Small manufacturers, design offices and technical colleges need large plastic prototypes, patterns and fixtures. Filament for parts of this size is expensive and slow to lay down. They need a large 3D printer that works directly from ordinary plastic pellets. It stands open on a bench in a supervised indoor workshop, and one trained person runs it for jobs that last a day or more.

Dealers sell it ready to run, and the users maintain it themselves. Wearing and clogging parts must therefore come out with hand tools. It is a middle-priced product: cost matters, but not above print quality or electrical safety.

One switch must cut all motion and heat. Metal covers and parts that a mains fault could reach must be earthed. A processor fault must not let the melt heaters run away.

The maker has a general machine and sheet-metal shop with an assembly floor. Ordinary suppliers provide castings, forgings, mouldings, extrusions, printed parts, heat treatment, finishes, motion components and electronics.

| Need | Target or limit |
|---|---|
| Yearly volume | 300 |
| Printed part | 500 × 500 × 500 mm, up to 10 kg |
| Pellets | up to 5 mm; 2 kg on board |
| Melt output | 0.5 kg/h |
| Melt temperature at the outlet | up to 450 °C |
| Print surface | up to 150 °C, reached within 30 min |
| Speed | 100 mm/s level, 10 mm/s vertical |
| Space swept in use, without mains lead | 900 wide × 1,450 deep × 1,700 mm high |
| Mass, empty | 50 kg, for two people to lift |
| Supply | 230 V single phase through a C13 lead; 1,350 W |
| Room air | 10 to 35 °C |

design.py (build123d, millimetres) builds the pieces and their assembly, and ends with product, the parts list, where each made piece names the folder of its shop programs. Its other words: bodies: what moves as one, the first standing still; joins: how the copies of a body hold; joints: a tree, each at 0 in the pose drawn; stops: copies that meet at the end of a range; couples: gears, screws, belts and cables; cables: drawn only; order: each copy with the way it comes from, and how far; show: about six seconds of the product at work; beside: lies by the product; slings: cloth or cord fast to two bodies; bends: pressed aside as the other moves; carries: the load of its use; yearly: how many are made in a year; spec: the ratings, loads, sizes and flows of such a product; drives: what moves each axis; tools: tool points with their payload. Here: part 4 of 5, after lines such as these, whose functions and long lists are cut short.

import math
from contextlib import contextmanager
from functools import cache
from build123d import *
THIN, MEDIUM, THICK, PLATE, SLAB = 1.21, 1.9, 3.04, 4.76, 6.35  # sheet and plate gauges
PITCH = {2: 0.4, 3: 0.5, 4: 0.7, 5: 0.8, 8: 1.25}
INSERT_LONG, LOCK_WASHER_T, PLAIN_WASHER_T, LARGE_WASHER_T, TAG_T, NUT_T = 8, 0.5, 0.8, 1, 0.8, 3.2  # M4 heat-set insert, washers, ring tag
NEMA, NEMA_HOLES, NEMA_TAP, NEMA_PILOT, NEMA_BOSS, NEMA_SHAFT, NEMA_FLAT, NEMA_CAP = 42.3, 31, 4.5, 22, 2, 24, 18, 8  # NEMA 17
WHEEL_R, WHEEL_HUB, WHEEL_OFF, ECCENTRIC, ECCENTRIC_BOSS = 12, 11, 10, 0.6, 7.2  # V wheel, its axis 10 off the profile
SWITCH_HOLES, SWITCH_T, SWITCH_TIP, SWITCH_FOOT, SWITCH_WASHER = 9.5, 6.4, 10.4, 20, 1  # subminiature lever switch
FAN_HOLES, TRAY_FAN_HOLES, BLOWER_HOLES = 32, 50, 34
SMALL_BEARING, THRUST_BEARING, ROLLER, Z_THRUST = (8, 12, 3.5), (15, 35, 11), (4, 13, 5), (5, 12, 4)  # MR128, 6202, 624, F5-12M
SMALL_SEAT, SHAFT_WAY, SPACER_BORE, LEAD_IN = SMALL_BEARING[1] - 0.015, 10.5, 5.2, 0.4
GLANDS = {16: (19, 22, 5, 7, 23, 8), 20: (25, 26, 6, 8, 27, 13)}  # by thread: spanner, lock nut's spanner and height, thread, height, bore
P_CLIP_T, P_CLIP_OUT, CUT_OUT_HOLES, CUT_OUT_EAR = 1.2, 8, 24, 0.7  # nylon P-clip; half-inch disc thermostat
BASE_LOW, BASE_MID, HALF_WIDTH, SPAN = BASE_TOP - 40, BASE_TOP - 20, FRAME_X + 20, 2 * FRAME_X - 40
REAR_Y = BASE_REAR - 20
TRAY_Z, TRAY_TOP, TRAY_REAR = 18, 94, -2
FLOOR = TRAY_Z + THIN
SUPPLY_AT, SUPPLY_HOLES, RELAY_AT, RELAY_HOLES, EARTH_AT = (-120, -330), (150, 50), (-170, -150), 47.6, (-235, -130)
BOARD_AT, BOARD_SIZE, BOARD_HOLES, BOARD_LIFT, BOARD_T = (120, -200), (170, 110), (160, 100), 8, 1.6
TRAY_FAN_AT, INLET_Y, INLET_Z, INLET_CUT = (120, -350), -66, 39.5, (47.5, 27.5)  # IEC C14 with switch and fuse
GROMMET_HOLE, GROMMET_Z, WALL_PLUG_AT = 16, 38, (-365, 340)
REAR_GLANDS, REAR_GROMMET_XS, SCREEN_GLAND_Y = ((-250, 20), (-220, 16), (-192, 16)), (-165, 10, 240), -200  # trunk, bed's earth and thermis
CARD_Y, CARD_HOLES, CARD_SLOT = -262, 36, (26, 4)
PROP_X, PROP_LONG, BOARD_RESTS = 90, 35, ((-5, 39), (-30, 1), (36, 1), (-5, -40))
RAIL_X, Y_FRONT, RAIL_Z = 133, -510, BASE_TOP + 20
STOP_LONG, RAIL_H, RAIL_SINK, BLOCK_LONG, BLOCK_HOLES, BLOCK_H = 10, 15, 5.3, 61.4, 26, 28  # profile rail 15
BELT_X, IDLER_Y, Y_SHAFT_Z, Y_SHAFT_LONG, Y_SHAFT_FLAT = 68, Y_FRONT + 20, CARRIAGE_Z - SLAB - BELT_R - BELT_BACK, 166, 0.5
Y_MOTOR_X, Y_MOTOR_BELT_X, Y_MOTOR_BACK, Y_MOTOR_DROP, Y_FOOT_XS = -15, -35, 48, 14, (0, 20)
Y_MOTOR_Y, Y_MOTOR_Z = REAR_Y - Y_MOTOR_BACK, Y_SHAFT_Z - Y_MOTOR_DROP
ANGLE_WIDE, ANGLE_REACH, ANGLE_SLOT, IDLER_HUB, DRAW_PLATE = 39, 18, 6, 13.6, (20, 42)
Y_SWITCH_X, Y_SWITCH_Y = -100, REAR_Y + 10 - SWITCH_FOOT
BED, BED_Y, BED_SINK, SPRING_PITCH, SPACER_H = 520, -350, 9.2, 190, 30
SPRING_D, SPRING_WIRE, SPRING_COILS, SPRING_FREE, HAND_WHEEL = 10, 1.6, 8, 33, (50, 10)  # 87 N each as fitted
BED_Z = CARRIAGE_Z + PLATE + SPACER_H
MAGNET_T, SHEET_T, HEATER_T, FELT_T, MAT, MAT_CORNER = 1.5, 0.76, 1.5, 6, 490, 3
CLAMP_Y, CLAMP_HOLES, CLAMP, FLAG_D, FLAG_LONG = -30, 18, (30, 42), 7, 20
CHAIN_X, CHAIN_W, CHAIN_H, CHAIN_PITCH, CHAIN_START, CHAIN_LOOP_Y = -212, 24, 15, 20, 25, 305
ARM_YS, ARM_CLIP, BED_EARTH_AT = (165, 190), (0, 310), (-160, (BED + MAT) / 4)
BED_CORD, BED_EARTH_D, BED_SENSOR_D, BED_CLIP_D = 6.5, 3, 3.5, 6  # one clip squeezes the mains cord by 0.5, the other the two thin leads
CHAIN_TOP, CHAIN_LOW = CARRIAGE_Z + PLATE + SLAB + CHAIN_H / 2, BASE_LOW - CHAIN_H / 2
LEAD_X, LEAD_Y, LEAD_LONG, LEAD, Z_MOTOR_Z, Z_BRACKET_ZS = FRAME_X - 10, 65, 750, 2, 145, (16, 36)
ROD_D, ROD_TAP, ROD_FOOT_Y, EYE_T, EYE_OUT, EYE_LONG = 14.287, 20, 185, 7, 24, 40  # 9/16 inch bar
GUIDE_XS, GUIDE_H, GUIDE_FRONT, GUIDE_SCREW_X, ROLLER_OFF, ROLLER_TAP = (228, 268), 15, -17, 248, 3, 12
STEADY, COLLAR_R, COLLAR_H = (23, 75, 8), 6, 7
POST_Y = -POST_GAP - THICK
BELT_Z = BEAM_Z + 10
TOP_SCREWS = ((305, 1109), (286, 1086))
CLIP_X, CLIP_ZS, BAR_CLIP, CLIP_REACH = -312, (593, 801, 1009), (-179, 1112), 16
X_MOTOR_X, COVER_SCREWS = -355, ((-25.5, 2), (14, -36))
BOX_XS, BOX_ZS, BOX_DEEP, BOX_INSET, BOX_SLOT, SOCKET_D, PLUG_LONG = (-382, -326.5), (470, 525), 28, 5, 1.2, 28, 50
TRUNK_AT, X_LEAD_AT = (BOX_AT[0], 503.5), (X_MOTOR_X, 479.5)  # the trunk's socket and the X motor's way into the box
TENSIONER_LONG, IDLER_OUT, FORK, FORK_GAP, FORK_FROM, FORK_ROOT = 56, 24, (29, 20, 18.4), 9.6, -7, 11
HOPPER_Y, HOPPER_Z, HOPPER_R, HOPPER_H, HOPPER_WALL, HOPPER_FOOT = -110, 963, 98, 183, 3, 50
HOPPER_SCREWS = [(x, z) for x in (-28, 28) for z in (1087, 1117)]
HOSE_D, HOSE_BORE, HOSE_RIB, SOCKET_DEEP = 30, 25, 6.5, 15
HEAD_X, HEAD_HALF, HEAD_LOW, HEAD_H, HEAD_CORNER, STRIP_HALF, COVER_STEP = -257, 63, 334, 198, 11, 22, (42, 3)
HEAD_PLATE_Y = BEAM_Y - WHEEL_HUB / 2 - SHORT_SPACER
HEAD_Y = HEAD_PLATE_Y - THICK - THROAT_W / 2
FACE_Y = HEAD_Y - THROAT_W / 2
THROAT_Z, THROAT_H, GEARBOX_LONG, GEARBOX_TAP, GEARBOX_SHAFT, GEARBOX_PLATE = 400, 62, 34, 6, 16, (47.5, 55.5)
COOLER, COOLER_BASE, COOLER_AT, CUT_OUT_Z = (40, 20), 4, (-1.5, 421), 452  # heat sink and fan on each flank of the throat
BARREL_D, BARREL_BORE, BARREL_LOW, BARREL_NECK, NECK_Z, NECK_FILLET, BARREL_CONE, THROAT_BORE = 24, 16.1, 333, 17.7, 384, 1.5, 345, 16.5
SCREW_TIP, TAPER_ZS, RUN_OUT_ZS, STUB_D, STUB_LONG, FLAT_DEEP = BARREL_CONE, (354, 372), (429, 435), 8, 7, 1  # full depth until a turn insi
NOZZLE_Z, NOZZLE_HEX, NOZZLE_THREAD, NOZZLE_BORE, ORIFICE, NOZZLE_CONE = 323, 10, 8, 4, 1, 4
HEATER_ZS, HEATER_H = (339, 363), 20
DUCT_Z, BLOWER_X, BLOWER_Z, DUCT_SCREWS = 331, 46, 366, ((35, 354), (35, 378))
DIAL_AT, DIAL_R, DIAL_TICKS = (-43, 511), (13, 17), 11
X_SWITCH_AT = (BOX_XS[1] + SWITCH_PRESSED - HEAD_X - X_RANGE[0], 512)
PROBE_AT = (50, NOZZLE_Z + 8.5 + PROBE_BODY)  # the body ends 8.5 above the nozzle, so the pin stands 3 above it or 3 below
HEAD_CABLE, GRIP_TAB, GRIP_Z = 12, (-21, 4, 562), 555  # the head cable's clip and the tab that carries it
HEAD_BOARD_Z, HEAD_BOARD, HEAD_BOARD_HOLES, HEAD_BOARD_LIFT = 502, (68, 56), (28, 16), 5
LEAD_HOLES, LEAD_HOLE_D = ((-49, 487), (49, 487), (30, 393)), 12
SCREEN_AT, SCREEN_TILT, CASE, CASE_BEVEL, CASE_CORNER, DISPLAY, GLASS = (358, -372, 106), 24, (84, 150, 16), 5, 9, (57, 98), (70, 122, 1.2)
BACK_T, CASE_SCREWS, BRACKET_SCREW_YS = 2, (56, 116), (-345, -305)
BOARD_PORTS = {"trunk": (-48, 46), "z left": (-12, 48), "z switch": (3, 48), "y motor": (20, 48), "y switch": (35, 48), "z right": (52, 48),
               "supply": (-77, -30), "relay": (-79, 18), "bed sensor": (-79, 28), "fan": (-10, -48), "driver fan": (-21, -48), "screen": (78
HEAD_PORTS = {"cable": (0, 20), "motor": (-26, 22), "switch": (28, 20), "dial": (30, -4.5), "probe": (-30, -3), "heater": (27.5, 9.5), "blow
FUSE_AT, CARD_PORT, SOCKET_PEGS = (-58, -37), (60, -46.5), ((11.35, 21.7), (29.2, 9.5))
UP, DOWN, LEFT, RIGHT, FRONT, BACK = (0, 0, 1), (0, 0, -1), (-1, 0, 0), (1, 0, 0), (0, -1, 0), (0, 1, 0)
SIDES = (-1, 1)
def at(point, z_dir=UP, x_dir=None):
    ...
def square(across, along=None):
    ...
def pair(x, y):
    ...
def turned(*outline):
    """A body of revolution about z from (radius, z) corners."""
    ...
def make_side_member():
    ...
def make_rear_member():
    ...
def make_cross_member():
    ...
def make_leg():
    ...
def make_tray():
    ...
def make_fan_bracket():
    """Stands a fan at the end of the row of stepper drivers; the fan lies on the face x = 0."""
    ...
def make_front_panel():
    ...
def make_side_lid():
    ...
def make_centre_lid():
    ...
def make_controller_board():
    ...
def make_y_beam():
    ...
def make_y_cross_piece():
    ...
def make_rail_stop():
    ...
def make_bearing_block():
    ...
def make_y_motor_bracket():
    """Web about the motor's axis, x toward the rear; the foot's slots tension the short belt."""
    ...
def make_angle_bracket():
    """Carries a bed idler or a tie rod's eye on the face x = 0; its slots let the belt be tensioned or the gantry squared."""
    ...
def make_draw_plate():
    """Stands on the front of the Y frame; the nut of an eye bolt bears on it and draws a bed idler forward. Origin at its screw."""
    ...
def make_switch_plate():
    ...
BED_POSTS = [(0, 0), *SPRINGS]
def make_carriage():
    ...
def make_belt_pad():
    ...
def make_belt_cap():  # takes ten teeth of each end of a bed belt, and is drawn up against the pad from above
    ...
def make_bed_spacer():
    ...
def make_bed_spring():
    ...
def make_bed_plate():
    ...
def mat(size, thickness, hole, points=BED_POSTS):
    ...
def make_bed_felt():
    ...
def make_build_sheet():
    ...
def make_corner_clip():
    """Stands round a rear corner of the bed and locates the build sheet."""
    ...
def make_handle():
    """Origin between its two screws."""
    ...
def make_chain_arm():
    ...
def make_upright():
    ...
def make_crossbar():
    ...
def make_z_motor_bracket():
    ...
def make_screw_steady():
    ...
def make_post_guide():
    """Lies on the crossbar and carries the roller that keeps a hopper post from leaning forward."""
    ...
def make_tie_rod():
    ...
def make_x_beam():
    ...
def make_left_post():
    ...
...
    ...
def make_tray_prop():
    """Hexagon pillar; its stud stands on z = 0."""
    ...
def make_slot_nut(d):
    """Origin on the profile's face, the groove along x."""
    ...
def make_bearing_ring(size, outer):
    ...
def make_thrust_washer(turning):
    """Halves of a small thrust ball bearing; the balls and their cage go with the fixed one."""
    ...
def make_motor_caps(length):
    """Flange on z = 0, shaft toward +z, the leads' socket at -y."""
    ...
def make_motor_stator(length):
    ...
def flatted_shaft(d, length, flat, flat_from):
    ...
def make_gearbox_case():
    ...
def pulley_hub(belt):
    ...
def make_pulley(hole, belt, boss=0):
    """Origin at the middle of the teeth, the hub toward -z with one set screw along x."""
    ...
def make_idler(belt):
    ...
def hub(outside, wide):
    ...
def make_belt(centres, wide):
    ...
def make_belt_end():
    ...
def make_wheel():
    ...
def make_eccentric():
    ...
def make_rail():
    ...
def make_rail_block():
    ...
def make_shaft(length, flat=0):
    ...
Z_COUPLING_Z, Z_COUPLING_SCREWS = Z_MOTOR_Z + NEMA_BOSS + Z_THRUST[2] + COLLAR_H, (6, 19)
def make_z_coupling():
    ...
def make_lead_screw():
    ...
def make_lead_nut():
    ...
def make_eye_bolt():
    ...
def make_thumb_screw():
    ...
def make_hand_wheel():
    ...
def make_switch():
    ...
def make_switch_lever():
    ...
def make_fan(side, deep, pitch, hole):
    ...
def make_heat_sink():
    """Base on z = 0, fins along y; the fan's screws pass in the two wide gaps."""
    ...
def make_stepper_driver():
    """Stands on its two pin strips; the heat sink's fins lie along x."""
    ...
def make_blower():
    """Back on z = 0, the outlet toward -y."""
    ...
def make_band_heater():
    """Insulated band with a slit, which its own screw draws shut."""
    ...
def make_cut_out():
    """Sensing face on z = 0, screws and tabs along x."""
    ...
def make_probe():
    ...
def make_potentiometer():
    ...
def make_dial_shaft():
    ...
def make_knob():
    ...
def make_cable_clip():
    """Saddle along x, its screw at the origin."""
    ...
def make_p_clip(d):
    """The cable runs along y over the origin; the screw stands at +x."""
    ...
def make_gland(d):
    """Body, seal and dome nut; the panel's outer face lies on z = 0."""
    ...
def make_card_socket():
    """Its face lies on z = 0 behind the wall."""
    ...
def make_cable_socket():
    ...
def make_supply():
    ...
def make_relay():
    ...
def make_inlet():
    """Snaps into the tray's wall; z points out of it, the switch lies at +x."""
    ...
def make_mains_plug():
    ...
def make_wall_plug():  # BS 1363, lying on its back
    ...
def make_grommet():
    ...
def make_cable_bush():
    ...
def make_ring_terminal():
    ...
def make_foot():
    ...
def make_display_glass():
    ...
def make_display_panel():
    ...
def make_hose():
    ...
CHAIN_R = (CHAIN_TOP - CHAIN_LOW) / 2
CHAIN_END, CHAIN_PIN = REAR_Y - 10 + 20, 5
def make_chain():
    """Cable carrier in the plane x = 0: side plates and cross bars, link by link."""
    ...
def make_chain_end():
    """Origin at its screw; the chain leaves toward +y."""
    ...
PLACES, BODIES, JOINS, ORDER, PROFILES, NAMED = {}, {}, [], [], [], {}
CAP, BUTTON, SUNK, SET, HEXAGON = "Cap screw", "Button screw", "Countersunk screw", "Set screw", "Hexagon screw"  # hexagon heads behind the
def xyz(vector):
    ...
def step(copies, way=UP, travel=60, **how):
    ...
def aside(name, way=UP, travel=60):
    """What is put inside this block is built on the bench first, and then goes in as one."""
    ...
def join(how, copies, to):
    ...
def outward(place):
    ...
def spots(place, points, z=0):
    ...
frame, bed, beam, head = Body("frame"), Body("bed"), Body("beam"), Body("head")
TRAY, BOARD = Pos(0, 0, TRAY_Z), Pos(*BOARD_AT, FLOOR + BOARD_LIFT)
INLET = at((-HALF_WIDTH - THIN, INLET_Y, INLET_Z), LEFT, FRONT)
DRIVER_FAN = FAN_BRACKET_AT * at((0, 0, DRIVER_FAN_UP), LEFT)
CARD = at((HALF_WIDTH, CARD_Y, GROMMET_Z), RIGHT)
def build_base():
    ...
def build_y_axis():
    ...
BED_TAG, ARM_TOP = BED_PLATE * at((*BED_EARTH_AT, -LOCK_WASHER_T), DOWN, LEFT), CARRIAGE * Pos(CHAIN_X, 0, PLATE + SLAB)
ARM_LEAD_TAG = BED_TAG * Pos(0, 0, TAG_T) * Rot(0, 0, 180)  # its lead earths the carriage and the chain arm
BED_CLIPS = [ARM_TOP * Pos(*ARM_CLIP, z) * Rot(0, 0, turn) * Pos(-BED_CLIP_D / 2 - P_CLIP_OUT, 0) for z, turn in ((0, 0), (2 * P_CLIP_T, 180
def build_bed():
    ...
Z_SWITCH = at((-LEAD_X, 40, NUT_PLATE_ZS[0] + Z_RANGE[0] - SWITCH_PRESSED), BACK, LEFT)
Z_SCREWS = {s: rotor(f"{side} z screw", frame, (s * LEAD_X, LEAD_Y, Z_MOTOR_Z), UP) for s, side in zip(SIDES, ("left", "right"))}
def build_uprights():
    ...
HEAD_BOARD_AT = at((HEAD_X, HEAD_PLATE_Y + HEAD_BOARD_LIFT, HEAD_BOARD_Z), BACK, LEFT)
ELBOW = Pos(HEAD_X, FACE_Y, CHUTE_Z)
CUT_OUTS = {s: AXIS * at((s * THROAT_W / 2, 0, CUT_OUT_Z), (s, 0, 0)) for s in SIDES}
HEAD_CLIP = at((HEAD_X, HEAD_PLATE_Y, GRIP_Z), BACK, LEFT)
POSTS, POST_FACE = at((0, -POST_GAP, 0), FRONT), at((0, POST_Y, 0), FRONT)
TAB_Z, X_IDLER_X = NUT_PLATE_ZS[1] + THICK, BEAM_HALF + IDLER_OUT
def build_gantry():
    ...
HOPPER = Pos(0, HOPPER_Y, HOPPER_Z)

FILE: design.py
def build_feed():
    beam.one("Top bar", POSTS * Pos(0, 0, -THICK), BACK, 20)
    corners = [(s * x, z) for s in SIDES for x, z in TOP_SCREWS]
    beam.screws(BUTTON, 4, 12, spots(POST_FACE, corners), FRONT)
    beam.nuts("Lock nut M4", spots(POSTS, corners, -THICK), BACK)
    with aside("hopper with spout", FRONT):
        hopper = beam.one("Hopper", HOPPER)
        join("press", beam.put("Insert M4", [at(p, BACK) for p in spots(POSTS, HOPPER_SCREWS)], BACK, 12), hopper)  # knurled and melted in
        spout = beam.one("Spout", HOPPER, DOWN, 20)
        beam.tapping(9.5, spots(HOPPER, SPOUT_SCREWS, -3), DOWN)
    beam.screws(BUTTON, 4, 10, spots(POSTS, HOPPER_SCREWS, -THICK), BACK)
    join("rests", [beam.one("Hopper lid", HOPPER * Pos(0, 0, HOPPER_H), UP, 30)], hopper)
    join("clamp", [spout, NAMED["elbow"]], beam.one("Pellet hose", Pos(), in_place="threaded"))
    beam.hose_clamp(HOPPER * SPOUT_MOUTH.location)
    head.hose_clamp(ELBOW * ELBOW_MOUTH.location)
    clips = [POST_FACE * Pos(CLIP_X, z) for z in CLIP_ZS] + [POSTS * Pos(BAR_CLIP) * Rot(0, 0, -90)]
    beam.put("Cable clip", clips, FRONT, 20)
    beam.screws(BUTTON, 3, 5, [(clip * Pos(0, 0, 2)).position for clip in clips], FRONT)


def build_screen():
    with aside("screen", RIGHT):
        shell = frame.one("Screen shell", SCREEN)
        join("glue", step([frame.copy("Screen glass", SCREEN), frame.copy("Screen panel", SCREEN)], outward(SCREEN), 20)[:1], shell)
        frame.one("Screen back", SCREEN * Pos(0, 0, -CASE[2]), -outward(SCREEN), 20)
        bracket = frame.one("Screen bracket", SHELF, -outward(SCREEN), 20)
        join("press", [frame.one("Cable bush", SHELF * at((*SCREEN_CABLE, -MEDIUM), DOWN), -outward(SCREEN), 8)], bracket)  # its ribs grip the hole
        frame.tapping(9.5, spots(SHELF, square(*CASE_SCREWS), -MEDIUM), -outward(SCREEN))
    frame.screws(BUTTON, 4, 8, [(HALF_WIDTH + THIN + MEDIUM, y, BASE_MID - 10) for y in BRACKET_SCREW_YS], RIGHT, THIN + MEDIUM)
    join("press", [frame.one("Mains plug", INLET * Pos(-13, 0), LEFT, 25)], NAMED["inlet"])  # held by its contacts' grip, and pulls out by hand
    frame.one("Wall plug", Pos(WALL_PLUG_AT))


for build in (build_base, build_y_axis, build_bed, build_uprights, build_gantry, build_feed, build_screen):
    build()


# ================================================================ wiring
# Mains, 230 V 6 A: cord, inlet with fuse and switch; from there to the supply, and through the relay to the 1000 W bed mat.
#   The switch cuts every drive and heater. Tray, supply, frame, bed plate, carriage with chain arm, lids and front panel are earthed by wires of their own; beam and head carry only 24 V.
#   The mat's live and neutral are a sheathed silicone cord of 2 x 0.75 mm2, gripped by a gland of its own at the tray and a clip of its own on the chain arm.
# 24 V 14.6 A: enclosed supply to the controller. It feeds five stepper drivers (2.2 A a phase on their heat sinks in the driver fan's air; the motors take 1.5 to 2 A),
#   the two band heaters' switches (3.3 A each), both tray fans and the relay's input.
#   A latching trip on the controller, which needs no processor, opens both heaters' return when a thermocouple reads 40 K over its zone's rating or breaks.
#   A hand-reset 75 C cut-out on the throat lies in series with each heater, against a stopped fan.
# 5 V 1 A and 3.3 V 0.8 A: regulators on the controller, for processor, trip, screen, card, home switches and the bed's thermistor.
# 5 V 0.5 A: switching regulator on the head board, for the probe (0.3 A while its pin moves) and the thermocouple amplifiers, whose outputs are divided to 3.3 V at the controller.
# Y motor, Z motors, Y and Z switches, tray fans, screen, card socket: a lead each to the controller. Bed mat, earth, thermistor: through the drag chain.
# X motor: into the junction box, and down the trunk cable. Screw motor, heaters, thermocouples, throat fans, blowers, dial, probe, X switch: trunk, head cable, head board.
# Two-pole plugs on both boards: JST XH for the home switches and the bed's thermistor, the smaller JST PH for 24 V to fans, blowers and relay, so no sensor's lead fits a 24 V socket.
CABLES = []


def cable(d, *runs, finish="black rubber"):
    """Each run is a body and the points that are fast to it; the cable heads from one neighbour to the next."""
    stations = [(body.name, Vector(point)) for body, points in runs for point in points]
    legs = [(b - a).normalized() for (_, a), (_, b) in zip(stations, stations[1:])]
    ways = [legs[0], *[(a + b).normalized() for a, b in zip(legs, legs[1:])], legs[-1]]
    CABLES.append({"d": d, "finish": finish, "through": [[body, xyz(point), xyz(way)] for (body, point), way in zip(stations, ways)]})


def socket(name, dx=0, dy=0, toward=(0, 1), d=4):
    """A lead's way down into a socket of the controller."""
    x, y = BOARD_PORTS[name]
    return [(BOARD * Pos(x + dx + toward[0] * out * d, y + dy + toward[1] * out * d, BOARD_T + up * d)).position for out, up in ((0, 0), (0, 1.5), (1.2, 4.3), (4, 5.5))]


def grommet(k, dx=0):
    return [(REAR_GROMMET_XS[k] + dx, TRAY_REAR + dy, GROMMET_Z) for dy in (-14, 12)]


def gland(k, dx=0):
    return [(REAR_GLANDS[k][0] + dx, TRAY_REAR + dy, GROMMET_Z) for dy in (-14, 32)]


def terminal(k):
    x, y = SUPPLY_AT[0] + 99, SUPPLY_AT[1] + 9.5 * k
    return [(x + 22, y + 4, FLOOR + 36), (x + 5, y, FLOOR + 29), (x, y, FLOOR + 19)]


def relay_screw(sx, sy):
    x, y = RELAY_AT[0] + sx * 22, RELAY_AT[1] + sy * 14
    return [(x, y, FLOOR + 25), (x + sx * 5, y, FLOOR + 35), (x + sx * 18, y + 6, FLOOR + 38)]


def inlet_pin(dy, dz=0):
    return [(-HALF_WIDTH - THIN + out, INLET_Y + dy, INLET_Z + dz) for out in (24, 36)]


def tag_end(tag):
    return [(tag * Pos(out, 0, up)).position for out, up in ((19, 2.4), (30, 4))]


def through_chain(k, lane, dx=0):
    """A bed lead's way through gland k, along its lane of the chain, and through its clip; dx off their middles."""
    x, middle = CHAIN_X + lane, CHAIN_LOW + CHAIN_R
    loop = [(x, CHAIN_LOOP_Y + CHAIN_R * math.sin(math.radians(a)), middle - CHAIN_R * math.cos(math.radians(a))) for a in range(0, 181, 45)]
    clip = (BED_CLIPS[k - 1] * Pos(0, 0, BED_CLIP_D / 2 + P_CLIP_T)).position
    return ((frame, [*gland(k, dx), (x, 220, CHAIN_LOW - 1), (x, CHAIN_END, CHAIN_LOW), *loop]),
            (bed, [(x, CHAIN_START, CHAIN_TOP), (x, -2, CHAIN_TOP), *[clip + Vector(dx, dy, 0) for dy in (7, -7)]]))


def on_head(points):
    return [(HEAD_X + x, y, z) for x, y, z in points]


def head_socket(name, s=None, up=2.5, plug=6):
    """A lead's way out of a side-entry socket and its plug, flat along the board: toward the head's side s, or upward."""
    x, y = HEAD_PORTS[name]
    return [(HEAD_BOARD_AT * (Pos(-s * (abs(x) + out), y, BOARD_T + up) if s else Pos(x, y + out, BOARD_T + up))).position for out in (0, plug)]


def plate_hole(s, dx, dz):
    x, z = LEAD_HOLES[1]
    return on_head([(s * (x + dx), HEAD_PLATE_Y + dy, z + dz) for dy in (2, -6)])


BROWN, BLUE, EARTH, RED = "brown plastic", "blue plastic", "green plastic", "red plastic"
INLET_TAG, BED_LEAD_TAG, FRAME_LEAD_TAG = NAMED["tray tags"]
cable(7, (frame, [(INLET * Pos(-13, 0, 71)).position, (-420, -48, 34), (-473, -3, 22), (-462, 50, 30), (-400, 105, 28), (-368, 200, 4), (WALL_PLUG_AT[0], 285, 8), (WALL_PLUG_AT[0], WALL_PLUG_AT[1] - 24, 10)]))
for k, finish in enumerate((BROWN, BLUE, EARTH)):
    cable(2.8, (frame, [*inlet_pin(8 * k - 12, 5), (-262 + 4 * k, -110, 52), (-248 + 4 * k, -205, 58), (-190, -250 + 4 * k, 62), (-30, -252 + 4 * k, 62), (12 + 4 * k, -272 - 6 * k, 60), *terminal(4 - k)]), finish=finish)
cable(2.8, (frame, [*inlet_pin(4, -5), (-268, -85, 27), *tag_end(INLET_TAG)[::-1]]), finish=EARTH)
cable(2.8, (frame, [*inlet_pin(-12, -5), (-245, -100, 45), *relay_screw(-1, 1)[::-1]]), finish=BROWN)
for k, dy, finish in ((-3, -2.5, RED), (0, 2.5, "black rubber")):
    cable(3.2, (frame, [*socket("supply", 0, dy, (-1, 0), 3.2), (14 - 2 * k, -262, 54), (18 - 2 * k, -305 + 7 * k, 56), *terminal(k)]), finish=finish)
for s, finish in zip(SIDES, (RED, "black rubber")):
    cable(1.5, (frame, [*socket("relay", 0, s, (-1, 0), 2), (-60, -185 + 6 * s, 50), *relay_screw(1, s)[::-1]]), finish=finish)
MAT_EDGE, CORD_END = BED_Y + MAT / 2, Vector(REAR_GLANDS[2][0], -40, GROMMET_Z)  # the cord's sheath ends inside the tray
to_mat = lambda dx, d: (bed, [(CHAIN_X + dx, -72, BED_Z - 10), (CHAIN_X + dx, MAT_EDGE + 12, BED_Z - d / 2 - 0.8), (CHAIN_X + dx, MAT_EDGE, BED_Z - d / 2 - 0.2)])
cable(2.5, (frame, [*inlet_pin(-4, -5), (-240, -76, 28), (-203, -66, 31), CORD_END - Vector(1.3, 10, 0), CORD_END - Vector(1.3, 0, 0)]), finish=BLUE)
cable(2.5, (frame, [*relay_screw(-1, -1), (-224, -135, 58), (-196, -85, 46), CORD_END + Vector(1.3, -10, 0), CORD_END + Vector(1.3, 0, 0)]), finish=BROWN)
cable(BED_CORD, (frame, [CORD_END]), *through_chain(2, 3.2), to_mat(9, BED_CORD))
cable(BED_SENSOR_D, (frame, [*socket("bed sensor", 0, 0, (-1, 0), BED_SENSOR_D), (-80, -115, 48), (-190, -72, 54), (-215, -42, 42)]), *through_chain(1, -2.2, 1.5), to_mat(-6, BED_SENSOR_D))
cable(BED_EARTH_D, (frame, [*tag_end(BED_LEAD_TAG), (-224, -60, 36)]), *through_chain(1, -5.6, -1.7), (bed, [(-222, -68, BED_Z - 19), (-205, -86, BED_Z - 14), *tag_end(BED_TAG)[::-1]]), finish=EARTH)
cable(BED_EARTH_D, (bed, [*tag_end(ARM_LEAD_TAG), (-117, -100, BED_Z - 14), (-116, -118, BED_Z - 19), (-140, -155, BED_Z - 20), *tag_end(NAMED["arm tag"])[::-1]]), finish=EARTH)
cable(2.8, (frame, [*tag_end(FRAME_LEAD_TAG), (-188, -100, 34), (-180, -70, 46), (-192, -42, 68), *tag_end(NAMED["frame tag"])[::-1]]), finish=EARTH)
COVER_WAYS = ([(-40, -410, 30), (-110, -402, 62)], [(120, -408, 50)], [(14, -355, 45), (2, -338, 68)], [(16, -456, 30), (2, -470, 38)])  # with slack to lift each cover
for start, way, end in zip(NAMED["cover earths"], COVER_WAYS, NAMED["cover tags"]):
    cable(2.8, (frame, [*tag_end(start), *way, *tag_end(end)[::-1]]), finish=EARTH)
cable(2, (frame, [(CARD * Pos(0, 0, -30)).position, (245, CARD_Y - 6, 36), (200, -278, 32), *spots(BOARD, [(CARD_PORT[0], CARD_PORT[1] - out) for out in (20, 6)], BOARD_T + 1)]))
cable(3, (frame, [*socket("fan", 0, 0, (0, -1), 3), (TRAY_FAN_AT[0], TRAY_FAN_AT[1] + 45, 41), (TRAY_FAN_AT[0], TRAY_FAN_AT[1] + 30, 40)]))
cable(3, (frame, [*socket("driver fan", 0, 0, (0, -1), 3), (125, -276, 58), (200, -268, 66), (226, -238, 72), *spots(DRIVER_FAN, [(-out, -18) for out in (42, 30)], 12)]))
cable(4, (frame, [*socket("y motor"), (40, -70, 44), *grommet(1, 2.5), (22, 150, 38), (39, 214, 58), (41, Y_MOTOR_Y, 78), (41, Y_MOTOR_Y, Y_MOTOR_Z - 26.1)]))
cable(3, (frame, [*socket("y switch", d=3), (45, -85, 36), *grommet(1, -2.5), (-50, 220, 36), (-85, 296, 50), (-97, 306, 105), (-100, 286, 124), (Y_SWITCH_X, Y_SWITCH_Y + 6.9, RAIL_Z + 6.2)]))
cable(4, (frame, [*socket("z right"), (228, -70, 44), *grommet(2), (232, 45, 55), (226, 62, 86), (240, LEAD_Y, 101), (LEAD_X - 26.1, LEAD_Y, 101)]))
cable(4, (frame, [*socket("z left"), (40, -105, 50), (-150, -55, 44), *grommet(0, -2.5), (-196, 48, 58), (-220, 62, 90), (-240, LEAD_Y, 101), (26.1 - LEAD_X, LEAD_Y, 101)]))
cable(3, (frame, [*socket("z switch", d=3), (40, -95, 44), (-145, -48, 40), *grommet(0, 2.5), (-215, 80, 55), (-255, 100, 99), (-292, 100, 102), (-307, 82, 106), (-307, 50, 130), (-305, 47, 195), (-292, 47, 226),
                  (Z_SWITCH * Pos(8, -6.9, THICK + SWITCH_T / 2)).position]))
cable(5, (frame, [*socket("screen", 0, 0, (1, 0), 5), (268, SCREEN_GLAND_Y - 12, 44), *[(HALF_WIDTH + dx, SCREEN_GLAND_Y, GROMMET_Z) for dx in (-12, 26)], (354, -216, 34), (354, -270, 30), (356, -312, 48),
                  *[(SCREEN * Pos(*SCREEN_CABLE, z)).position for z in (-34, -8.1)]]))
cable(11, (frame, [*socket("trunk", 0, 0, (-0.8, 0.6), 9), (-70, -80, 68), (-205, -82, 66), (-248, -52, 44), *gland(0),
                   (-246, 64, 24), (-220, 94, 8), (-170, 102, 6), (-133, 132, 6), (-148, 176, 6), (-205, 188, 6), (-270, 176, 6), (-318, 148, 9), (-336, 112, 30), (-343, 88, 85)]),  # slack for Z, under the base
      (beam, [(-346, 78, 140), (-356, 70, 230), (-356, 82, 400), (TRUNK_AT[0], 82, 468), (TRUNK_AT[0], 68, 495), (TRUNK_AT[0], POST_Y + PLUG_LONG, TRUNK_AT[1])]))
cable(4, (beam, [(X_MOTOR_X, 41, BELT_Z + 26.1), (X_MOTOR_X, 38, 480), (X_MOTOR_X, 26, 484), *[(X_MOTOR_X, y, X_LEAD_AT[1]) for y in (2, -10)],
                 (X_MOTOR_X, -20, 483), (X_MOTOR_X, -23, 491), (X_MOTOR_X, POST_Y - 12, TRUNK_AT[1] - 6)]))
CLIPPED_X, CLIPPED_Y = CLIP_X + CLIP_REACH, POST_Y - 7
cable(HEAD_CABLE, (beam, [(TRUNK_AT[0], -17, TRUNK_AT[1] + 8), (TRUNK_AT[0] + 1, -17, 528), (-328, -15, 556), (CLIPPED_X - 2, CLIPPED_Y, 583), *[(CLIPPED_X, CLIPPED_Y, z + 8) for z in CLIP_ZS], (CLIPPED_X + 1, -14, 1085), (-267, -14, 1115), (-223, -12, 1106),
                  (BAR_CLIP[0], -10, BAR_CLIP[1] - CLIP_REACH), (-138, -12, 1091), (-110, -14, 1064), (-101, -18, 1015), (-94, -50, 894), (-97, -100, 821), (-131, -150, 761), (-175, -165, 699), (-223, -135, 640)]),
      (head, [(-262, -92, 612), (-274, -52, 604), *[(HEAD_CLIP * Pos(0, up, HEAD_CABLE / 2 + P_CLIP_T)).position for up in (16, -7)], (HEAD_BOARD_AT * Pos(*HEAD_PORTS["cable"], BOARD_T + 4)).position]))
cable(3.5, (head, head_socket("motor", None, 3, 9) + on_head([(23, -23, 543), (15, -29, 547), (9, -36, 543), (7, HEAD_Y + NEMA / 2, 535)])))
cable(3, (head, head_socket("switch", -1, 3, 9) + on_head([(-43, -25, 521), (X_SWITCH_AT[0] + 6.9, HEAD_PLATE_Y + SWITCH_T / 2, X_SWITCH_AT[1] + 7)])))
cable(3, (head, head_socket("dial", -1) + on_head([(-44, -23, 495)]) + plate_hole(-1, -1, 2.7) + on_head([(-47, -58, 496), (-43, -73, 509), (DIAL_AT[0], FACE_Y + 8.5, DIAL_AT[1])])))

cable(3, (head, head_socket("probe", 1) + on_head([(44, -23, 496)]) + plate_hole(1, -1, 2.7)
            + on_head([(44, -49, 488), (36, -50, 478), (35, -41, 462), (34, -40.5, 425), (32, -42, 404), (30.5, -39, 396), (31, -29, 391), (40, -25, 381), (PROBE_AT[0], -28, PROBE_AT[1] + 4.5)])))
for s, z in zip(SIDES, HEATER_ZS):
    cable(3.5, (head, head_socket("heater", s, 3.7, 16) + on_head([(s * 52, -18, 507), (s * 54, -17, 497), (s * 52.5, -22, 490)]) + plate_hole(s, 2.5, 1)
                + on_head([(s * 50, -51, 484), (s * 47, -56, 470)]) + spots(CUT_OUTS[s], [(6, 0)], 18)), finish="white glass braid")
    cable(3.5, (head, spots(CUT_OUTS[s], [(-6, 0)], 18) + on_head([(s * 46, -81, 450), (s * 44, -87.8, 440), (s * 40, -87.8, 403), (s * 31, -87, z + 26), (s * 19, -85, z + 18), (s * 12, HEAD_Y - 12, z + 16)])), finish="white glass braid")
    cable(3, (head, head_socket("fan", s) + on_head([(s * 43, -24, 482.5)]) + plate_hole(s, -2.5, -1.5) + on_head([(s * 49, -49, 481), (s * 53, -52, 466), (s * 53, -52, COOLER_AT[1] + 20)])))
    cable(3, (head, head_socket("blower", s) + on_head([(s * 45, -23.5, 487)]) + plate_hole(s, 1, -2.7)
              + on_head([(s * 54, -46, 480), (s * 58, -44, 468), (s * 58.5, -40, 450), (s * 58.5, -40, 405), (s * 55, -45, 394), (s * 51, -52, BLOWER_Z + 20)])))


def copies(piece, shape):
    return [place * shape for place in PLACES[piece]]


if __name__ == "__main__":
    assembly = Compound(children=[
        *copies("Side member", make_side_member()),  # Side member
        *copies("Cross member", make_cross_member()),  # Cross member
        *copies("Rear member", make_rear_member()),  # Rear member
        *copies("Tray", make_tray()),  # Tray
        *copies("Power supply", make_supply()),  # Power supply
        *copies("Bed relay", make_relay()),  # Bed relay
        *copies("Earth tag", make_ring_terminal()),  # Earth tag
        *copies("Standoff", hexagon(5.5, BOARD_LIFT, 3)),  # Standoff
        *copies("Controller board", make_controller_board()),  # Controller board
        *copies("Stepper driver", make_stepper_driver()),  # Stepper driver
        *copies("Fan bracket", make_fan_bracket()),  # Fan bracket
        *copies("Tray fan", make_fan(60, 25, TRAY_FAN_HOLES, 4.5)),  # Tray fan
        *copies("Mains inlet", make_inlet()),  # Mains inlet
        *copies("Grommet", make_grommet()),  # Grommet
        *copies("Gland M16", make_gland(16)),  # Gland M16
        *copies("Gland M20", make_gland(20)),  # Gland M20
        *copies("Gland nut M16", hexagon(*GLANDS[16][1:3], 16)),  # Gland nut M16
        *copies("Gland nut M20", hexagon(*GLANDS[20][1:3], 20)),  # Gland nut M20
        *copies("Card socket", make_card_socket()),  # Card socket
        *copies("Board rest", turned((0, 0), (5, 0), (4.2, -BOARD_LIFT), (0, -BOARD_LIFT))),  # Board rest
        *copies("Tray prop", make_tray_prop()),  # Tray prop
        *copies("Leg", make_leg()),  # Leg
        *copies("Foot", make_foot()),  # Foot
        *copies("Front panel", make_front_panel()),  # Front panel
        *copies("Side lid", make_side_lid()),  # Side lid
        *copies("Centre lid", make_centre_lid()),  # Centre lid
        *copies("Y beam", make_y_beam()),  # Y beam
        *copies("Y cross piece", make_y_cross_piece()),  # Y cross piece
        *copies("Rail", make_rail()),  # Rail
        *copies("Rail block", make_rail_block()),  # Rail block
        *copies("Rail stop", make_rail_stop()),  # Rail stop
        *copies("Y motor bracket", make_y_motor_bracket()),  # Y motor bracket
        *copies("Long motor caps", make_motor_caps(60)),  # Long motor caps
        *copies("Long motor stator", make_motor_stator(60)),  # Long motor stator
        *copies("Long motor shaft", flatted_shaft(5, NEMA_SHAFT, 0.5, NEMA_SHAFT - NEMA_FLAT)),  # Long motor shaft
        *copies("Motor pulley", make_pulley(5, 6)),  # Motor pulley
        *copies("Cross shaft", make_shaft(Y_SHAFT_LONG, Y_SHAFT_FLAT)),  # Cross shaft
        *copies("Shaft pulley", make_pulley(8, 6)),  # Shaft pulley
        *copies("Bearing block", make_bearing_block()),  # Bearing block
        *copies("Small bearing outer", make_bearing_ring(SMALL_BEARING, True)),  # Small bearing outer
        *copies("Small bearing inner", make_bearing_ring(SMALL_BEARING, False)),  # Small bearing inner
        *copies("Bed pulley", make_pulley(8, 10, 1.5)),  # Bed pulley
        *copies("Motor belt", make_belt(math.hypot(Y_MOTOR_BACK, Y_MOTOR_DROP), 6)),  # Motor belt
        *copies("Angle bracket", make_angle_bracket()),  # Angle bracket
        *copies("Bed idler", make_idler(10)),  # Bed idler
        *copies("Bed idler hub", hub(8, IDLER_HUB)),  # Bed idler hub
        *copies("Draw plate", make_draw_plate()),  # Draw plate
        *copies("Switch plate", make_switch_plate()),  # Switch plate
        *copies("Switch", make_switch()),  # Switch
        *copies("Switch lever", make_switch_lever()),  # Switch lever
        *copies("Carriage", make_carriage()),  # Carriage
        *copies("Belt pad", make_belt_pad()),  # Belt pad
        *copies("Belt cap", make_belt_cap()),  # Belt cap
        *copies("Flag spacer", ring(FLAG_D, 4.2, FLAG_LONG)),  # Flag spacer
        *copies("Handle", make_handle()),  # Handle
        *copies("Chain arm", make_chain_arm()),  # Chain arm
        *copies("Bed belt", make_belt(REAR_Y - IDLER_Y, 10)),  # Bed belt
        *copies("Bed spacer", make_bed_spacer()),  # Bed spacer
        *copies("Bed spring", make_bed_spring()),  # Bed spring
        *copies("Hand wheel", make_hand_wheel()),  # Hand wheel
        *copies("Small P-clip", make_p_clip(BED_CLIP_D)),  # Small P-clip
        *copies("Bed plate", make_bed_plate()),  # Bed plate
        *copies("Bed heater", mat(MAT, HEATER_T, 14)),  # Bed heater
        *copies("Bed felt", make_bed_felt()),  # Bed felt
        *copies("Corner clip", make_corner_clip()),  # Corner clip
        *copies("Bed magnet", mat(BED - 1, MAGNET_T, 10, [*BED_POSTS, BED_EARTH_AT])),  # Bed magnet
        *copies("Build sheet", make_build_sheet()),  # Build sheet
        *copies("Chain end", make_chain_end()),  # Chain end
        *copies("Drag chain", make_chain()),  # Drag chain
        *copies("Upright", make_upright()),  # Upright
        *copies("Z motor bracket", make_z_motor_bracket()),  # Z motor bracket
        *copies("Motor caps", make_motor_caps(48)),  # Motor caps
        *copies("Motor stator", make_motor_stator(48)),  # Motor stator
        *copies("Motor shaft", flatted_shaft(5, NEMA_SHAFT, 0.5, NEMA_SHAFT - NEMA_FLAT)),  # Motor shaft
        *copies("Z coupling", make_z_coupling()),  # Z coupling
        *copies("Z thrust bearing seat", make_thrust_washer(False)),  # Z thrust bearing seat
        *copies("Z thrust bearing washer", make_thrust_washer(True)),  # Z thrust bearing washer
        *copies("Thrust spacer", ring(2 * COLLAR_R, SPACER_BORE, COLLAR_H)),  # Thrust spacer
        *copies("Stop collar", ring(2 * COLLAR_R, SPACER_BORE, COLLAR_H)),  # Stop collar
        *copies("Cable bush", make_cable_bush()),  # Cable bush
        *copies("X beam", make_x_beam()),  # X beam
        *copies("Throat", make_throat()),  # Throat
        *copies("Extruder screw", make_extruder_screw()),  # Extruder screw
        *copies("Thrust bearing outer", make_bearing_ring(THRUST_BEARING, True)),  # Thrust bearing outer
        *copies("Thrust bearing inner", make_bearing_ring(THRUST_BEARING, False)),  # Thrust bearing inner
        *copies("Coupling", make_coupling()),  # Coupling
        *copies("Thermal cut-out", make_cut_out()),  # Thermal cut-out
        *copies("Gearbox plate", make_gearbox_plate()),  # Gearbox plate
        *copies("Geared motor case", make_gearbox_case()),  # Geared motor case
        *copies("Geared motor stator", make_motor_stator(38)),  # Geared motor stator
        *copies("Geared motor shaft", flatted_shaft(STUB_D, GEARBOX_SHAFT, FLAT_DEEP, 4)),  # Geared motor shaft
        *copies("Barrel", make_barrel()),  # Barrel
        *copies("Heat shield", make_heat_shield()),  # Heat shield
        *copies("Band heater", make_band_heater()),  # Band heater
        *copies("Nozzle", make_nozzle()),  # Nozzle
        *copies("Heat sink", make_heat_sink()),  # Heat sink
        *copies("Throat fan", make_fan(40, 10, FAN_HOLES, 3.4)),  # Throat fan
        *copies("Head plate", make_head_plate()),  # Head plate
        *copies("Wheel spacer", make_wheel_spacer()),  # Wheel spacer
        *copies("V wheel", make_wheel()),  # V wheel
        *copies("V wheel hub", hub(9, WHEEL_HUB)),  # V wheel hub
        *copies("Eccentric spacer", make_eccentric()),  # Eccentric spacer
        *copies("Left duct", make_left_duct()),  # Left duct
        *copies("Blower", make_blower()),  # Blower
        *copies("Right duct", make_right_duct()),  # Right duct
        *copies("Cover pillar", make_cover_pillar()),  # Cover pillar
        *copies("Belt anchor", make_belt_anchor()),  # Belt anchor
        *copies("X belt end", make_belt_end()),  # X belt end
        *copies("P-clip", make_p_clip(HEAD_CABLE)),  # P-clip
        *copies("Bed probe", make_probe()),  # Bed probe
        *copies("Board spacer", ring(6, 3.2, HEAD_BOARD_LIFT)),  # Board spacer
        *copies("Head board", make_head_board()),  # Head board
        *copies("Elbow", make_elbow()),  # Elbow
        *copies("Centre cover", make_centre_cover()),  # Centre cover
        *copies("Cover bar", make_cover_bar()),  # Cover bar
        *copies("Left cover", make_left_cover()),  # Left cover
        *copies("Potentiometer", make_potentiometer()),  # Potentiometer
        *copies("Dial shaft", make_dial_shaft()),  # Dial shaft
        *copies("Dial nut", hexagon(10, 2, 7)),  # Dial nut
        *copies("Dial knob", make_knob()),  # Dial knob
        *copies("Right cover", make_right_cover()),  # Right cover
        *copies("Beam packer", make_beam_packer()),  # Beam packer
        *copies("Left post", make_left_post()),  # Left post
        *copies("Long spacer", make_long_spacer()),  # Long spacer
        *copies("Left nut plate", make_left_nut_plate()),  # Left nut plate
        *copies("Lead nut", make_lead_nut()),  # Lead nut
        *copies("Right post", make_right_post()),  # Right post
        *copies("Right nut plate", make_right_nut_plate()),  # Right nut plate
        *copies("Tensioner", make_tensioner()),  # Tensioner
        *copies("Idler fork", make_idler_fork()),  # Idler fork
        *copies("X idler", make_idler(6)),  # X idler
        *copies("X idler hub", hub(8, FORK_GAP)),  # X idler hub
        *copies("Thumb screw", make_thumb_screw()),  # Thumb screw
        *copies("X belt", make_belt(X_IDLER_X - X_MOTOR_X, 6)),  # X belt
        *copies("Pulley cover", make_pulley_cover()),  # Pulley cover
        *copies("Trunk connector", make_cable_socket()),  # Trunk connector
        *copies("Connector nut", hexagon(32, 3, SOCKET_D)),  # Connector nut
        *copies("Junction box", make_junction_box()),  # Junction box
        *copies("Crossbar", make_crossbar()),  # Crossbar
        *copies("Tie rod", make_tie_rod()),  # Tie rod
        *copies("Eye bolt", make_eye_bolt()),  # Eye bolt
        *copies("Lead screw", make_lead_screw()),  # Lead screw
        *copies("Screw steady", make_screw_steady()),  # Screw steady
        *copies("Post guide", make_post_guide()),  # Post guide
        *copies("Roller spacer", ring(6.5, 4.2, ROLLER_OFF)),  # Roller spacer
        *copies("Roller outer", make_bearing_ring(ROLLER, True)),  # Roller outer
        *copies("Roller inner", make_bearing_ring(ROLLER, False)),  # Roller inner
        *copies("Top bar", make_top_bar()),  # Top bar
        *copies("Hopper", make_hopper()),  # Hopper
        *copies("Insert M4", make_insert()),  # Insert M4
        *copies("Spout", make_spout()),  # Spout
        *copies("Hopper lid", make_hopper_lid()),  # Hopper lid
        *copies("Pellet hose", make_hose()),  # Pellet hose
        *copies("Cable clip", make_cable_clip()),  # Cable clip
        *copies("Screen shell", make_screen_shell()),  # Screen shell
        *copies("Screen glass", make_display_glass()),  # Screen glass
        *copies("Screen panel", make_display_panel()),  # Screen panel
        *copies("Screen back", make_screen_back()),  # Screen back
        *copies("Screen bracket", make_screen_bracket()),  # Screen bracket
        *copies("Mains plug", make_mains_plug()),  # Mains plug
        *copies("Wall plug", make_wall_plug()),  # Wall plug
        *copies("Button screw M3x5", make_button_screw(3, 5)),  # Button screw M3x5
        *copies("Button screw M3x6", make_button_screw(3, 6)),  # Button screw M3x6
        *copies("Button screw M3x8", make_button_screw(3, 8)),  # Button screw M3x8
        *copies("Button screw M3x10", make_button_screw(3, 10)),  # Button screw M3x10
        *copies("Button screw M3x20", make_button_screw(3, 20)),  # Button screw M3x20
        *copies("Button screw M3x30", make_button_screw(3, 30)),  # Button screw M3x30
        *copies("Button screw M3x35", make_button_screw(3, 35)),  # Button screw M3x35
        *copies("Button screw M4x6", make_button_screw(4, 6)),  # Button screw M4x6
        *copies("Button screw M4x8", make_button_screw(4, 8)),  # Button screw M4x8
        *copies("Button screw M4x10", make_button_screw(4, 10)),  # Button screw M4x10
        *copies("Button screw M4x12", make_button_screw(4, 12)),  # Button screw M4x12
        *copies("Button screw M4x20", make_button_screw(4, 20)),  # Button screw M4x20
        *copies("Button screw M4x30", make_button_screw(4, 30)),  # Button screw M4x30
        *copies("Button screw M5x8", make_button_screw(5, 8)),  # Button screw M5x8
        *copies("Button screw M5x10", make_button_screw(5, 10)),  # Button screw M5x10
        *copies("Button screw M5x12", make_button_screw(5, 12)),  # Button screw M5x12
        *copies("Button screw M5x16", make_button_screw(5, 16)),  # Button screw M5x16
        *copies("Button screw M5x18", make_button_screw(5, 18)),  # Button screw M5x18
        *copies("Button screw M5x20", make_button_screw(5, 20)),  # Button screw M5x20
        *copies("Button screw M5x30", make_button_screw(5, 30)),  # Button screw M5x30
        *copies("Button screw M5x35", make_button_screw(5, 35)),  # Button screw M5x35
        *copies("Button screw M5x50", make_button_screw(5, 50)),  # Button screw M5x50
        *copies("Button screw M5x60", make_button_screw(5, 60)),  # Button screw M5x60
        *copies("Cap screw M2x10", make_cap_screw(2, 10)),  # Cap screw M2x10
        *copies("Cap screw M3x8", make_cap_screw(3, 8)),  # Cap screw M3x8
        *copies("Cap screw M3x10", make_cap_screw(3, 10)),  # Cap screw M3x10
        *copies("Cap screw M3x12", make_cap_screw(3, 12)),  # Cap screw M3x12
        *copies("Cap screw M3x16", make_cap_screw(3, 16)),  # Cap screw M3x16
        *copies("Cap screw M4x10", make_cap_screw(4, 10)),  # Cap screw M4x10
        *copies("Cap screw M4x12", make_cap_screw(4, 12)),  # Cap screw M4x12
        *copies("Cap screw M4x14", make_cap_screw(4, 14)),  # Cap screw M4x14
        *copies("Cap screw M4x16", make_cap_screw(4, 16)),  # Cap screw M4x16
        *copies("Cap screw M4x25", make_cap_screw(4, 25)),  # Cap screw M4x25
        *copies("Cap screw M5x18", make_cap_screw(5, 18)),  # Cap screw M5x18
        *copies("Cap screw M5x25", make_cap_screw(5, 25)),  # Cap screw M5x25
        *copies("Cap screw M5x45", make_cap_screw(5, 45)),  # Cap screw M5x45
        *copies("Countersunk screw M4x12", make_countersunk_screw(4, 12)),  # Countersunk screw M4x12
        *copies("Countersunk screw M4x40", make_countersunk_screw(4, 40)),  # Countersunk screw M4x40
        *copies("Countersunk screw M4x50", make_countersunk_screw(4, 50)),  # Countersunk screw M4x50
        *copies("Hexagon screw M4x8", make_hexagon_screw(4, 8)),  # Hexagon screw M4x8
        *copies("Hexagon screw M5x8", make_hexagon_screw(5, 8)),  # Hexagon screw M5x8
        *copies("Set screw M3x4", make_set_screw(3, 4)),  # Set screw M3x4
        *copies("Set screw M3x6", make_set_screw(3, 6)),  # Set screw M3x6
        *copies("Set screw M4x4", make_set_screw(4, 4)),  # Set screw M4x4
        *copies("Set screw M4x6", make_set_screw(4, 6)),  # Set screw M4x6
        *copies("Nut M3", make_nut(3)),  # Nut M3
        *copies("Nut M4", make_nut(4)),  # Nut M4
        *copies("Nut M5", make_nut(5)),  # Nut M5
        *copies("Lock nut M4", make_lock_nut(4)),  # Lock nut M4
        *copies("Lock nut M5", make_lock_nut(5)),  # Lock nut M5
        *copies("Washer M4", ring(9, 4.3, PLAIN_WASHER_T)),  # Washer M4
        *copies("Washer M5", ring(10, 5.3, 1)),  # Washer M5
        *copies("Large washer M4", ring(12, 4.3, LARGE_WASHER_T)),  # Large washer M4
        *copies("Toothed washer", ring(8, 4.3, LOCK_WASHER_T)),  # Toothed washer
        *copies("Switch washer", ring(5, 2.2, SWITCH_WASHER)),  # Switch washer
        *copies("Slot nut M4", make_slot_nut(4)),  # Slot nut M4
        *copies("Slot nut M5", make_slot_nut(5)),  # Slot nut M5
        *copies("Tapping screw 2.9x9.5", make_tapping_screw(9.5)),  # Tapping screw 2.9x9.5
        *copies("Tapping screw 2.9x16", make_tapping_screw(16)),  # Tapping screw 2.9x16
    ])


# ================================================================ what it is made of
ANODISED, POWDER, NYLON, BRIGHT, STEEL, BLACK_STEEL = "black anodised", "#1a1a1c paint", "#151517 plastic", "aluminium", "steel", "blackened steel"
PIECES = {}


def made(material, finish, *names, **more):
    PIECES.update({name: {"folder": name.lower().replace(" ", "_"), "material": material, "finish": finish, **more} for name in names})


def bought(name, sold_as, material, finish=None, **more):
    PIECES[name] = {"bought": sold_as, "material": material, "finish": finish or material, **more}


def threads(d, depth, places, male=False, pitch=None):
    return [{"male": male, "d": d, "pitch": pitch or PITCH[d], "from": xyz(place.position), "to": xyz((place * Pos(0, 0, -depth)).position)} for place in places]


def stepper(kind, sold_as, grams):
    bought(f"{kind} caps", sold_as, BRIGHT, grams=70, threads=threads(3, NEMA_TAP, [Pos(p) for p in square(NEMA_HOLES)]))
    bought(f"{kind} stator", sold_as, STEEL, BLACK_STEEL, grams=grams - 75)
    bought(f"{kind} shaft", sold_as, STEEL)


made("aluminium 6063-T6", ANODISED, "Side member", "Cross member", "Rear member", "Y beam", "Y cross piece", "Upright", "Crossbar", "X beam")
made("aluminium 6061-T6", ANODISED, "Leg", "Bearing block", "Screw steady", "Post guide", "Tie rod", "Throat", "Gearbox plate", "Head plate", "Carriage", "Chain arm")
made("aluminium 6061-T6", BRIGHT, "Bed plate", "Belt pad", "Belt cap", "Bed spacer", "Wheel spacer", "Long spacer", "Cover pillar")
made("aluminium 5052-H32", BRIGHT, "Heat shield")
made("steel DC01", POWDER, "Tray", "Fan bracket", "Front panel", "Side lid", "Centre lid", "Left cover", "Right cover", "Centre cover", "Screen bracket")
made("mild steel S235", POWDER, "Y motor bracket", "Angle bracket", "Z motor bracket", "Switch plate", "Draw plate", "Left post", "Right post", "Beam packer", "Left nut plate", "Right nut plate", "Top bar", "Cover bar")
made("PA12", NYLON, "Rail stop", "Handle", "Pulley cover", "Junction box", "Tensioner", "Spout", "Elbow", "Belt anchor", "Left duct", "Right duct", "Screen shell", "Screen back")
made("ABS", NYLON, "Hopper", "Hopper lid")
made("stainless steel 420", "stainless steel", "Extruder screw", "Barrel", "Nozzle")
made("alloy steel 42CrMo4", BLACK_STEEL, "Coupling")
made("mild steel S235", BLACK_STEEL, "Idler fork")
made("spring steel", "#8a6a52 paint", "Build sheet")  # the coat is PEI powder
made("stainless steel 304", "stainless steel", "Corner clip", "Bed spring")
made("felt", "grey felt", "Bed felt")  # aramid felt, good to 200 C
made("FR4", "green plastic", "Controller board", "Head board")
PIECES["Barrel"]["threads"] = threads(NOZZLE_THREAD, NOZZLE_SHANK, [at((0, 0, BARREL_LOW - FLANGE_TOP), DOWN)])
PIECES["Nozzle"]["threads"] = threads(NOZZLE_THREAD, NOZZLE_SHANK - 2.5, [Pos(0, 0, NOZZLE_SHANK)], True)

stepper("Motor", "stepper motor 42 x 48, 1.8 degrees, 0.55 N m, 2 A", 370)
stepper("Long motor", "stepper motor 42 x 60, 1.8 degrees, 0.65 N m, 2 A", 480)
GEARED = "stepper motor 42 x 38, 0.42 N m, 1.5 A, with square-flanged planetary gearbox 19:1"
bought("Geared motor case", GEARED, STEEL, BLACK_STEEL, grams=310, threads=threads(3, GEARBOX_TAP, [Pos(p) for p in square(NEMA_HOLES)]))
bought("Geared motor stator", GEARED, STEEL, BLACK_STEEL, grams=190)
bought("Geared motor shaft", GEARED, STEEL)
for name, belt, hole in (("Motor pulley", 6, 5), ("Shaft pulley", 6, 8), ("Bed pulley", 10, 8)):
    bought(name, f"GT2 pulley, 20 teeth, for {belt} mm belt, {hole} mm bore", BRIGHT, threads=threads(3, 8 - hole / 2, [at((8, 0, pulley_hub(belt)), RIGHT)]))
for name, belt in (("Bed idler", 10), ("X idler", 6)):
    bought(name, f"GT2 idler on ball bearings, 20 teeth, for {belt} mm belt", BRIGHT)
    bought(f"{name} hub", PIECES[name]["bought"], STEEL)
for name, size in (("Motor belt", "140 mm long, closed, width 6"), ("Bed belt", "1560 mm long, open, width 10"), ("X belt", "1475 mm long, open, width 6")):
    bought(name, f"GT2 belt {size}", "rubber", "black rubber", flexible=True)
PIECES["X belt end"] = dict(PIECES["X belt"])
for name in ("Z thrust bearing seat", "Z thrust bearing washer"):
    bought(name, "thrust ball bearing F5-12M, 5 x 12 x 4", STEEL)
for name, sold_as in (("Small bearing", "ball bearing MR128ZZ, 8 x 12 x 3.5"), ("Thrust bearing", "BEARING 6202"), ("Roller", "BEARING 624")):
    bought(f"{name} outer", sold_as, STEEL)
    bought(f"{name} inner", sold_as, STEEL)
bought("V wheel", "V wheel 24 x 10.2 on two ball bearings", "acetal", NYLON)
bought("V wheel hub", PIECES["V wheel"]["bought"], STEEL)
bought("Eccentric spacer", "eccentric spacer for V wheel, 10 across flats", STEEL)
bought("Rail", "linear guide size 15, 780 long, with two ball blocks", STEEL, grams=1130)
bought("Rail block", PIECES["Rail"]["bought"], STEEL, grams=180, threads=threads(4, 5, [Pos(x, y, BLOCK_H) for x, y in square(BLOCK_HOLES)]))
bought("Cross shaft", "ground D-shaft 8 h6 with a 0.5 flat, cut to 166", STEEL)
bought("Lead screw", "lead screw Tr10 x 2, 750 long, ends turned to 8, with flanged nut", "stainless steel")
bought("Lead nut", PIECES["Lead screw"]["bought"], "brass")
bought("Z coupling", "rigid shaft coupling 5 to 8 mm", BRIGHT, threads=threads(4, 4, [at((8, 0, z), RIGHT) for z in Z_COUPLING_SCREWS]))
bought("Eye bolt", "swing eye bolt M5 x 40", STEEL, threads=threads(5, EYE_LONG - 10, [Pos(0, 0, EYE_LONG)], True))
bought("Thumb screw", "knurled thumb screw M4 x 20, head 20", STEEL, NYLON, grams=7, threads=threads(4, 20, [Pos()], True))
for d in (4, 5):
    bought(f"Slot nut M{d}", f"slide-in nut M{d} for 6 mm slot", STEEL, threads=threads(d, 4.5, [Pos(0, 0, -0.5)]))
bought("Standoff", "brass pillar M3 x 8, tapped through", "brass", threads=threads(3, BOARD_LIFT, [Pos(0, 0, BOARD_LIFT)]))
bought("Board spacer", "nylon spacer 3.2 x 6 x 5", "nylon", "white plastic")
bought("Flag spacer", "plain spacer 4.2 x 7 x 20", BRIGHT)
for name in ("Stop collar", "Thrust spacer"):
    bought(name, "plain spacer 5.2 x 12 x 7", STEEL, BLACK_STEEL)
bought("Tray prop", "male-female hexagon standoff M4 x 35 + 6", "brass", threads=threads(4, 6, [Pos(0, 0, 6)], True) + threads(4, 8, [at((0, 0, -PROP_LONG), DOWN)]))
bought("Board rest", "FOOT 10x8", "rubber", "black rubber")
bought("Hand wheel", "levelling hand wheel 50 mm with moulded-in M4 nut", "nylon", NYLON, grams=12, threads=threads(4, HAND_WHEEL[1], [at((0, 0, 0), DOWN)]))
bought("Large washer M4", "large washer M4, ISO 7093, 4.3 x 12 x 1", STEEL, BLACK_STEEL)
bought("Toothed washer", "toothed lock washer M4, DIN 6798 A", STEEL, BLACK_STEEL)
bought("Switch washer", "nylon washer 2.2 x 5 x 1", "nylon", NYLON)
for name, d in (("P-clip", HEAD_CABLE), ("Small P-clip", BED_CLIP_D)):
    bought(name, f"nylon P-clip {d} mm, 10 wide, M4", "nylon", NYLON)
for d, (_, _, nut, thread, _, _) in GLANDS.items():  # the one for the bed's earth and thermistor has a seal with two holes
    bought(f"Gland M{d}", f"cable gland M{d} x 1.5, nylon, with lock nut", "nylon", NYLON, threads=threads(d, thread, [Pos()], True, 1.5))
    bought(f"Gland nut M{d}", PIECES[f"Gland M{d}"]["bought"], "nylon", NYLON, threads=threads(d, nut, [Pos(0, 0, nut)], False, 1.5))
bought("Card socket", "panel SD card socket on a microSD extension lead", "plastic", NYLON, grams=12, threads=threads(3, 6, [Pos(p) for p in pair(CARD_HOLES / 2, 0)]))
bought("Cable bush", "push-in cable bush for 12 mm hole", "nylon", NYLON)
bought("Roller spacer", "plain spacer 4.2 x 6.5 x 3", STEEL)
bought("Foot", "screw-on foot 30 x 15 with steel washer", "rubber", "black rubber")
bought("Grommet", "cable grommet for 16 mm hole", "rubber", "black rubber")
bought("Cable clip", "cable saddle 18 mm, one screw", "nylon", NYLON)
bought("Drag chain", "cable drag chain 11 x 19, links of 20, with end brackets", "nylon", NYLON, flexible=True, grams=110)
bought("Chain end", PIECES["Drag chain"]["bought"], "nylon", NYLON)
bought("Pellet hose", "polyurethane hose with wire spiral, 25 bore", "TPU", "#dfe3e3 plastic", flexible=True, tube=HOSE_D, grams=110)
bought("Power supply", "enclosed mains supply 230 V to 24 V 14.6 A, 350 W", BRIGHT, grams=760, threads=threads(4, 4, [at((x, y, 0), DOWN) for x, y in square(*SUPPLY_HOLES)]))
bought("Bed relay", "solid-state relay 230 V 25 A, input 3 to 32 V", "plastic", NYLON, grams=110)
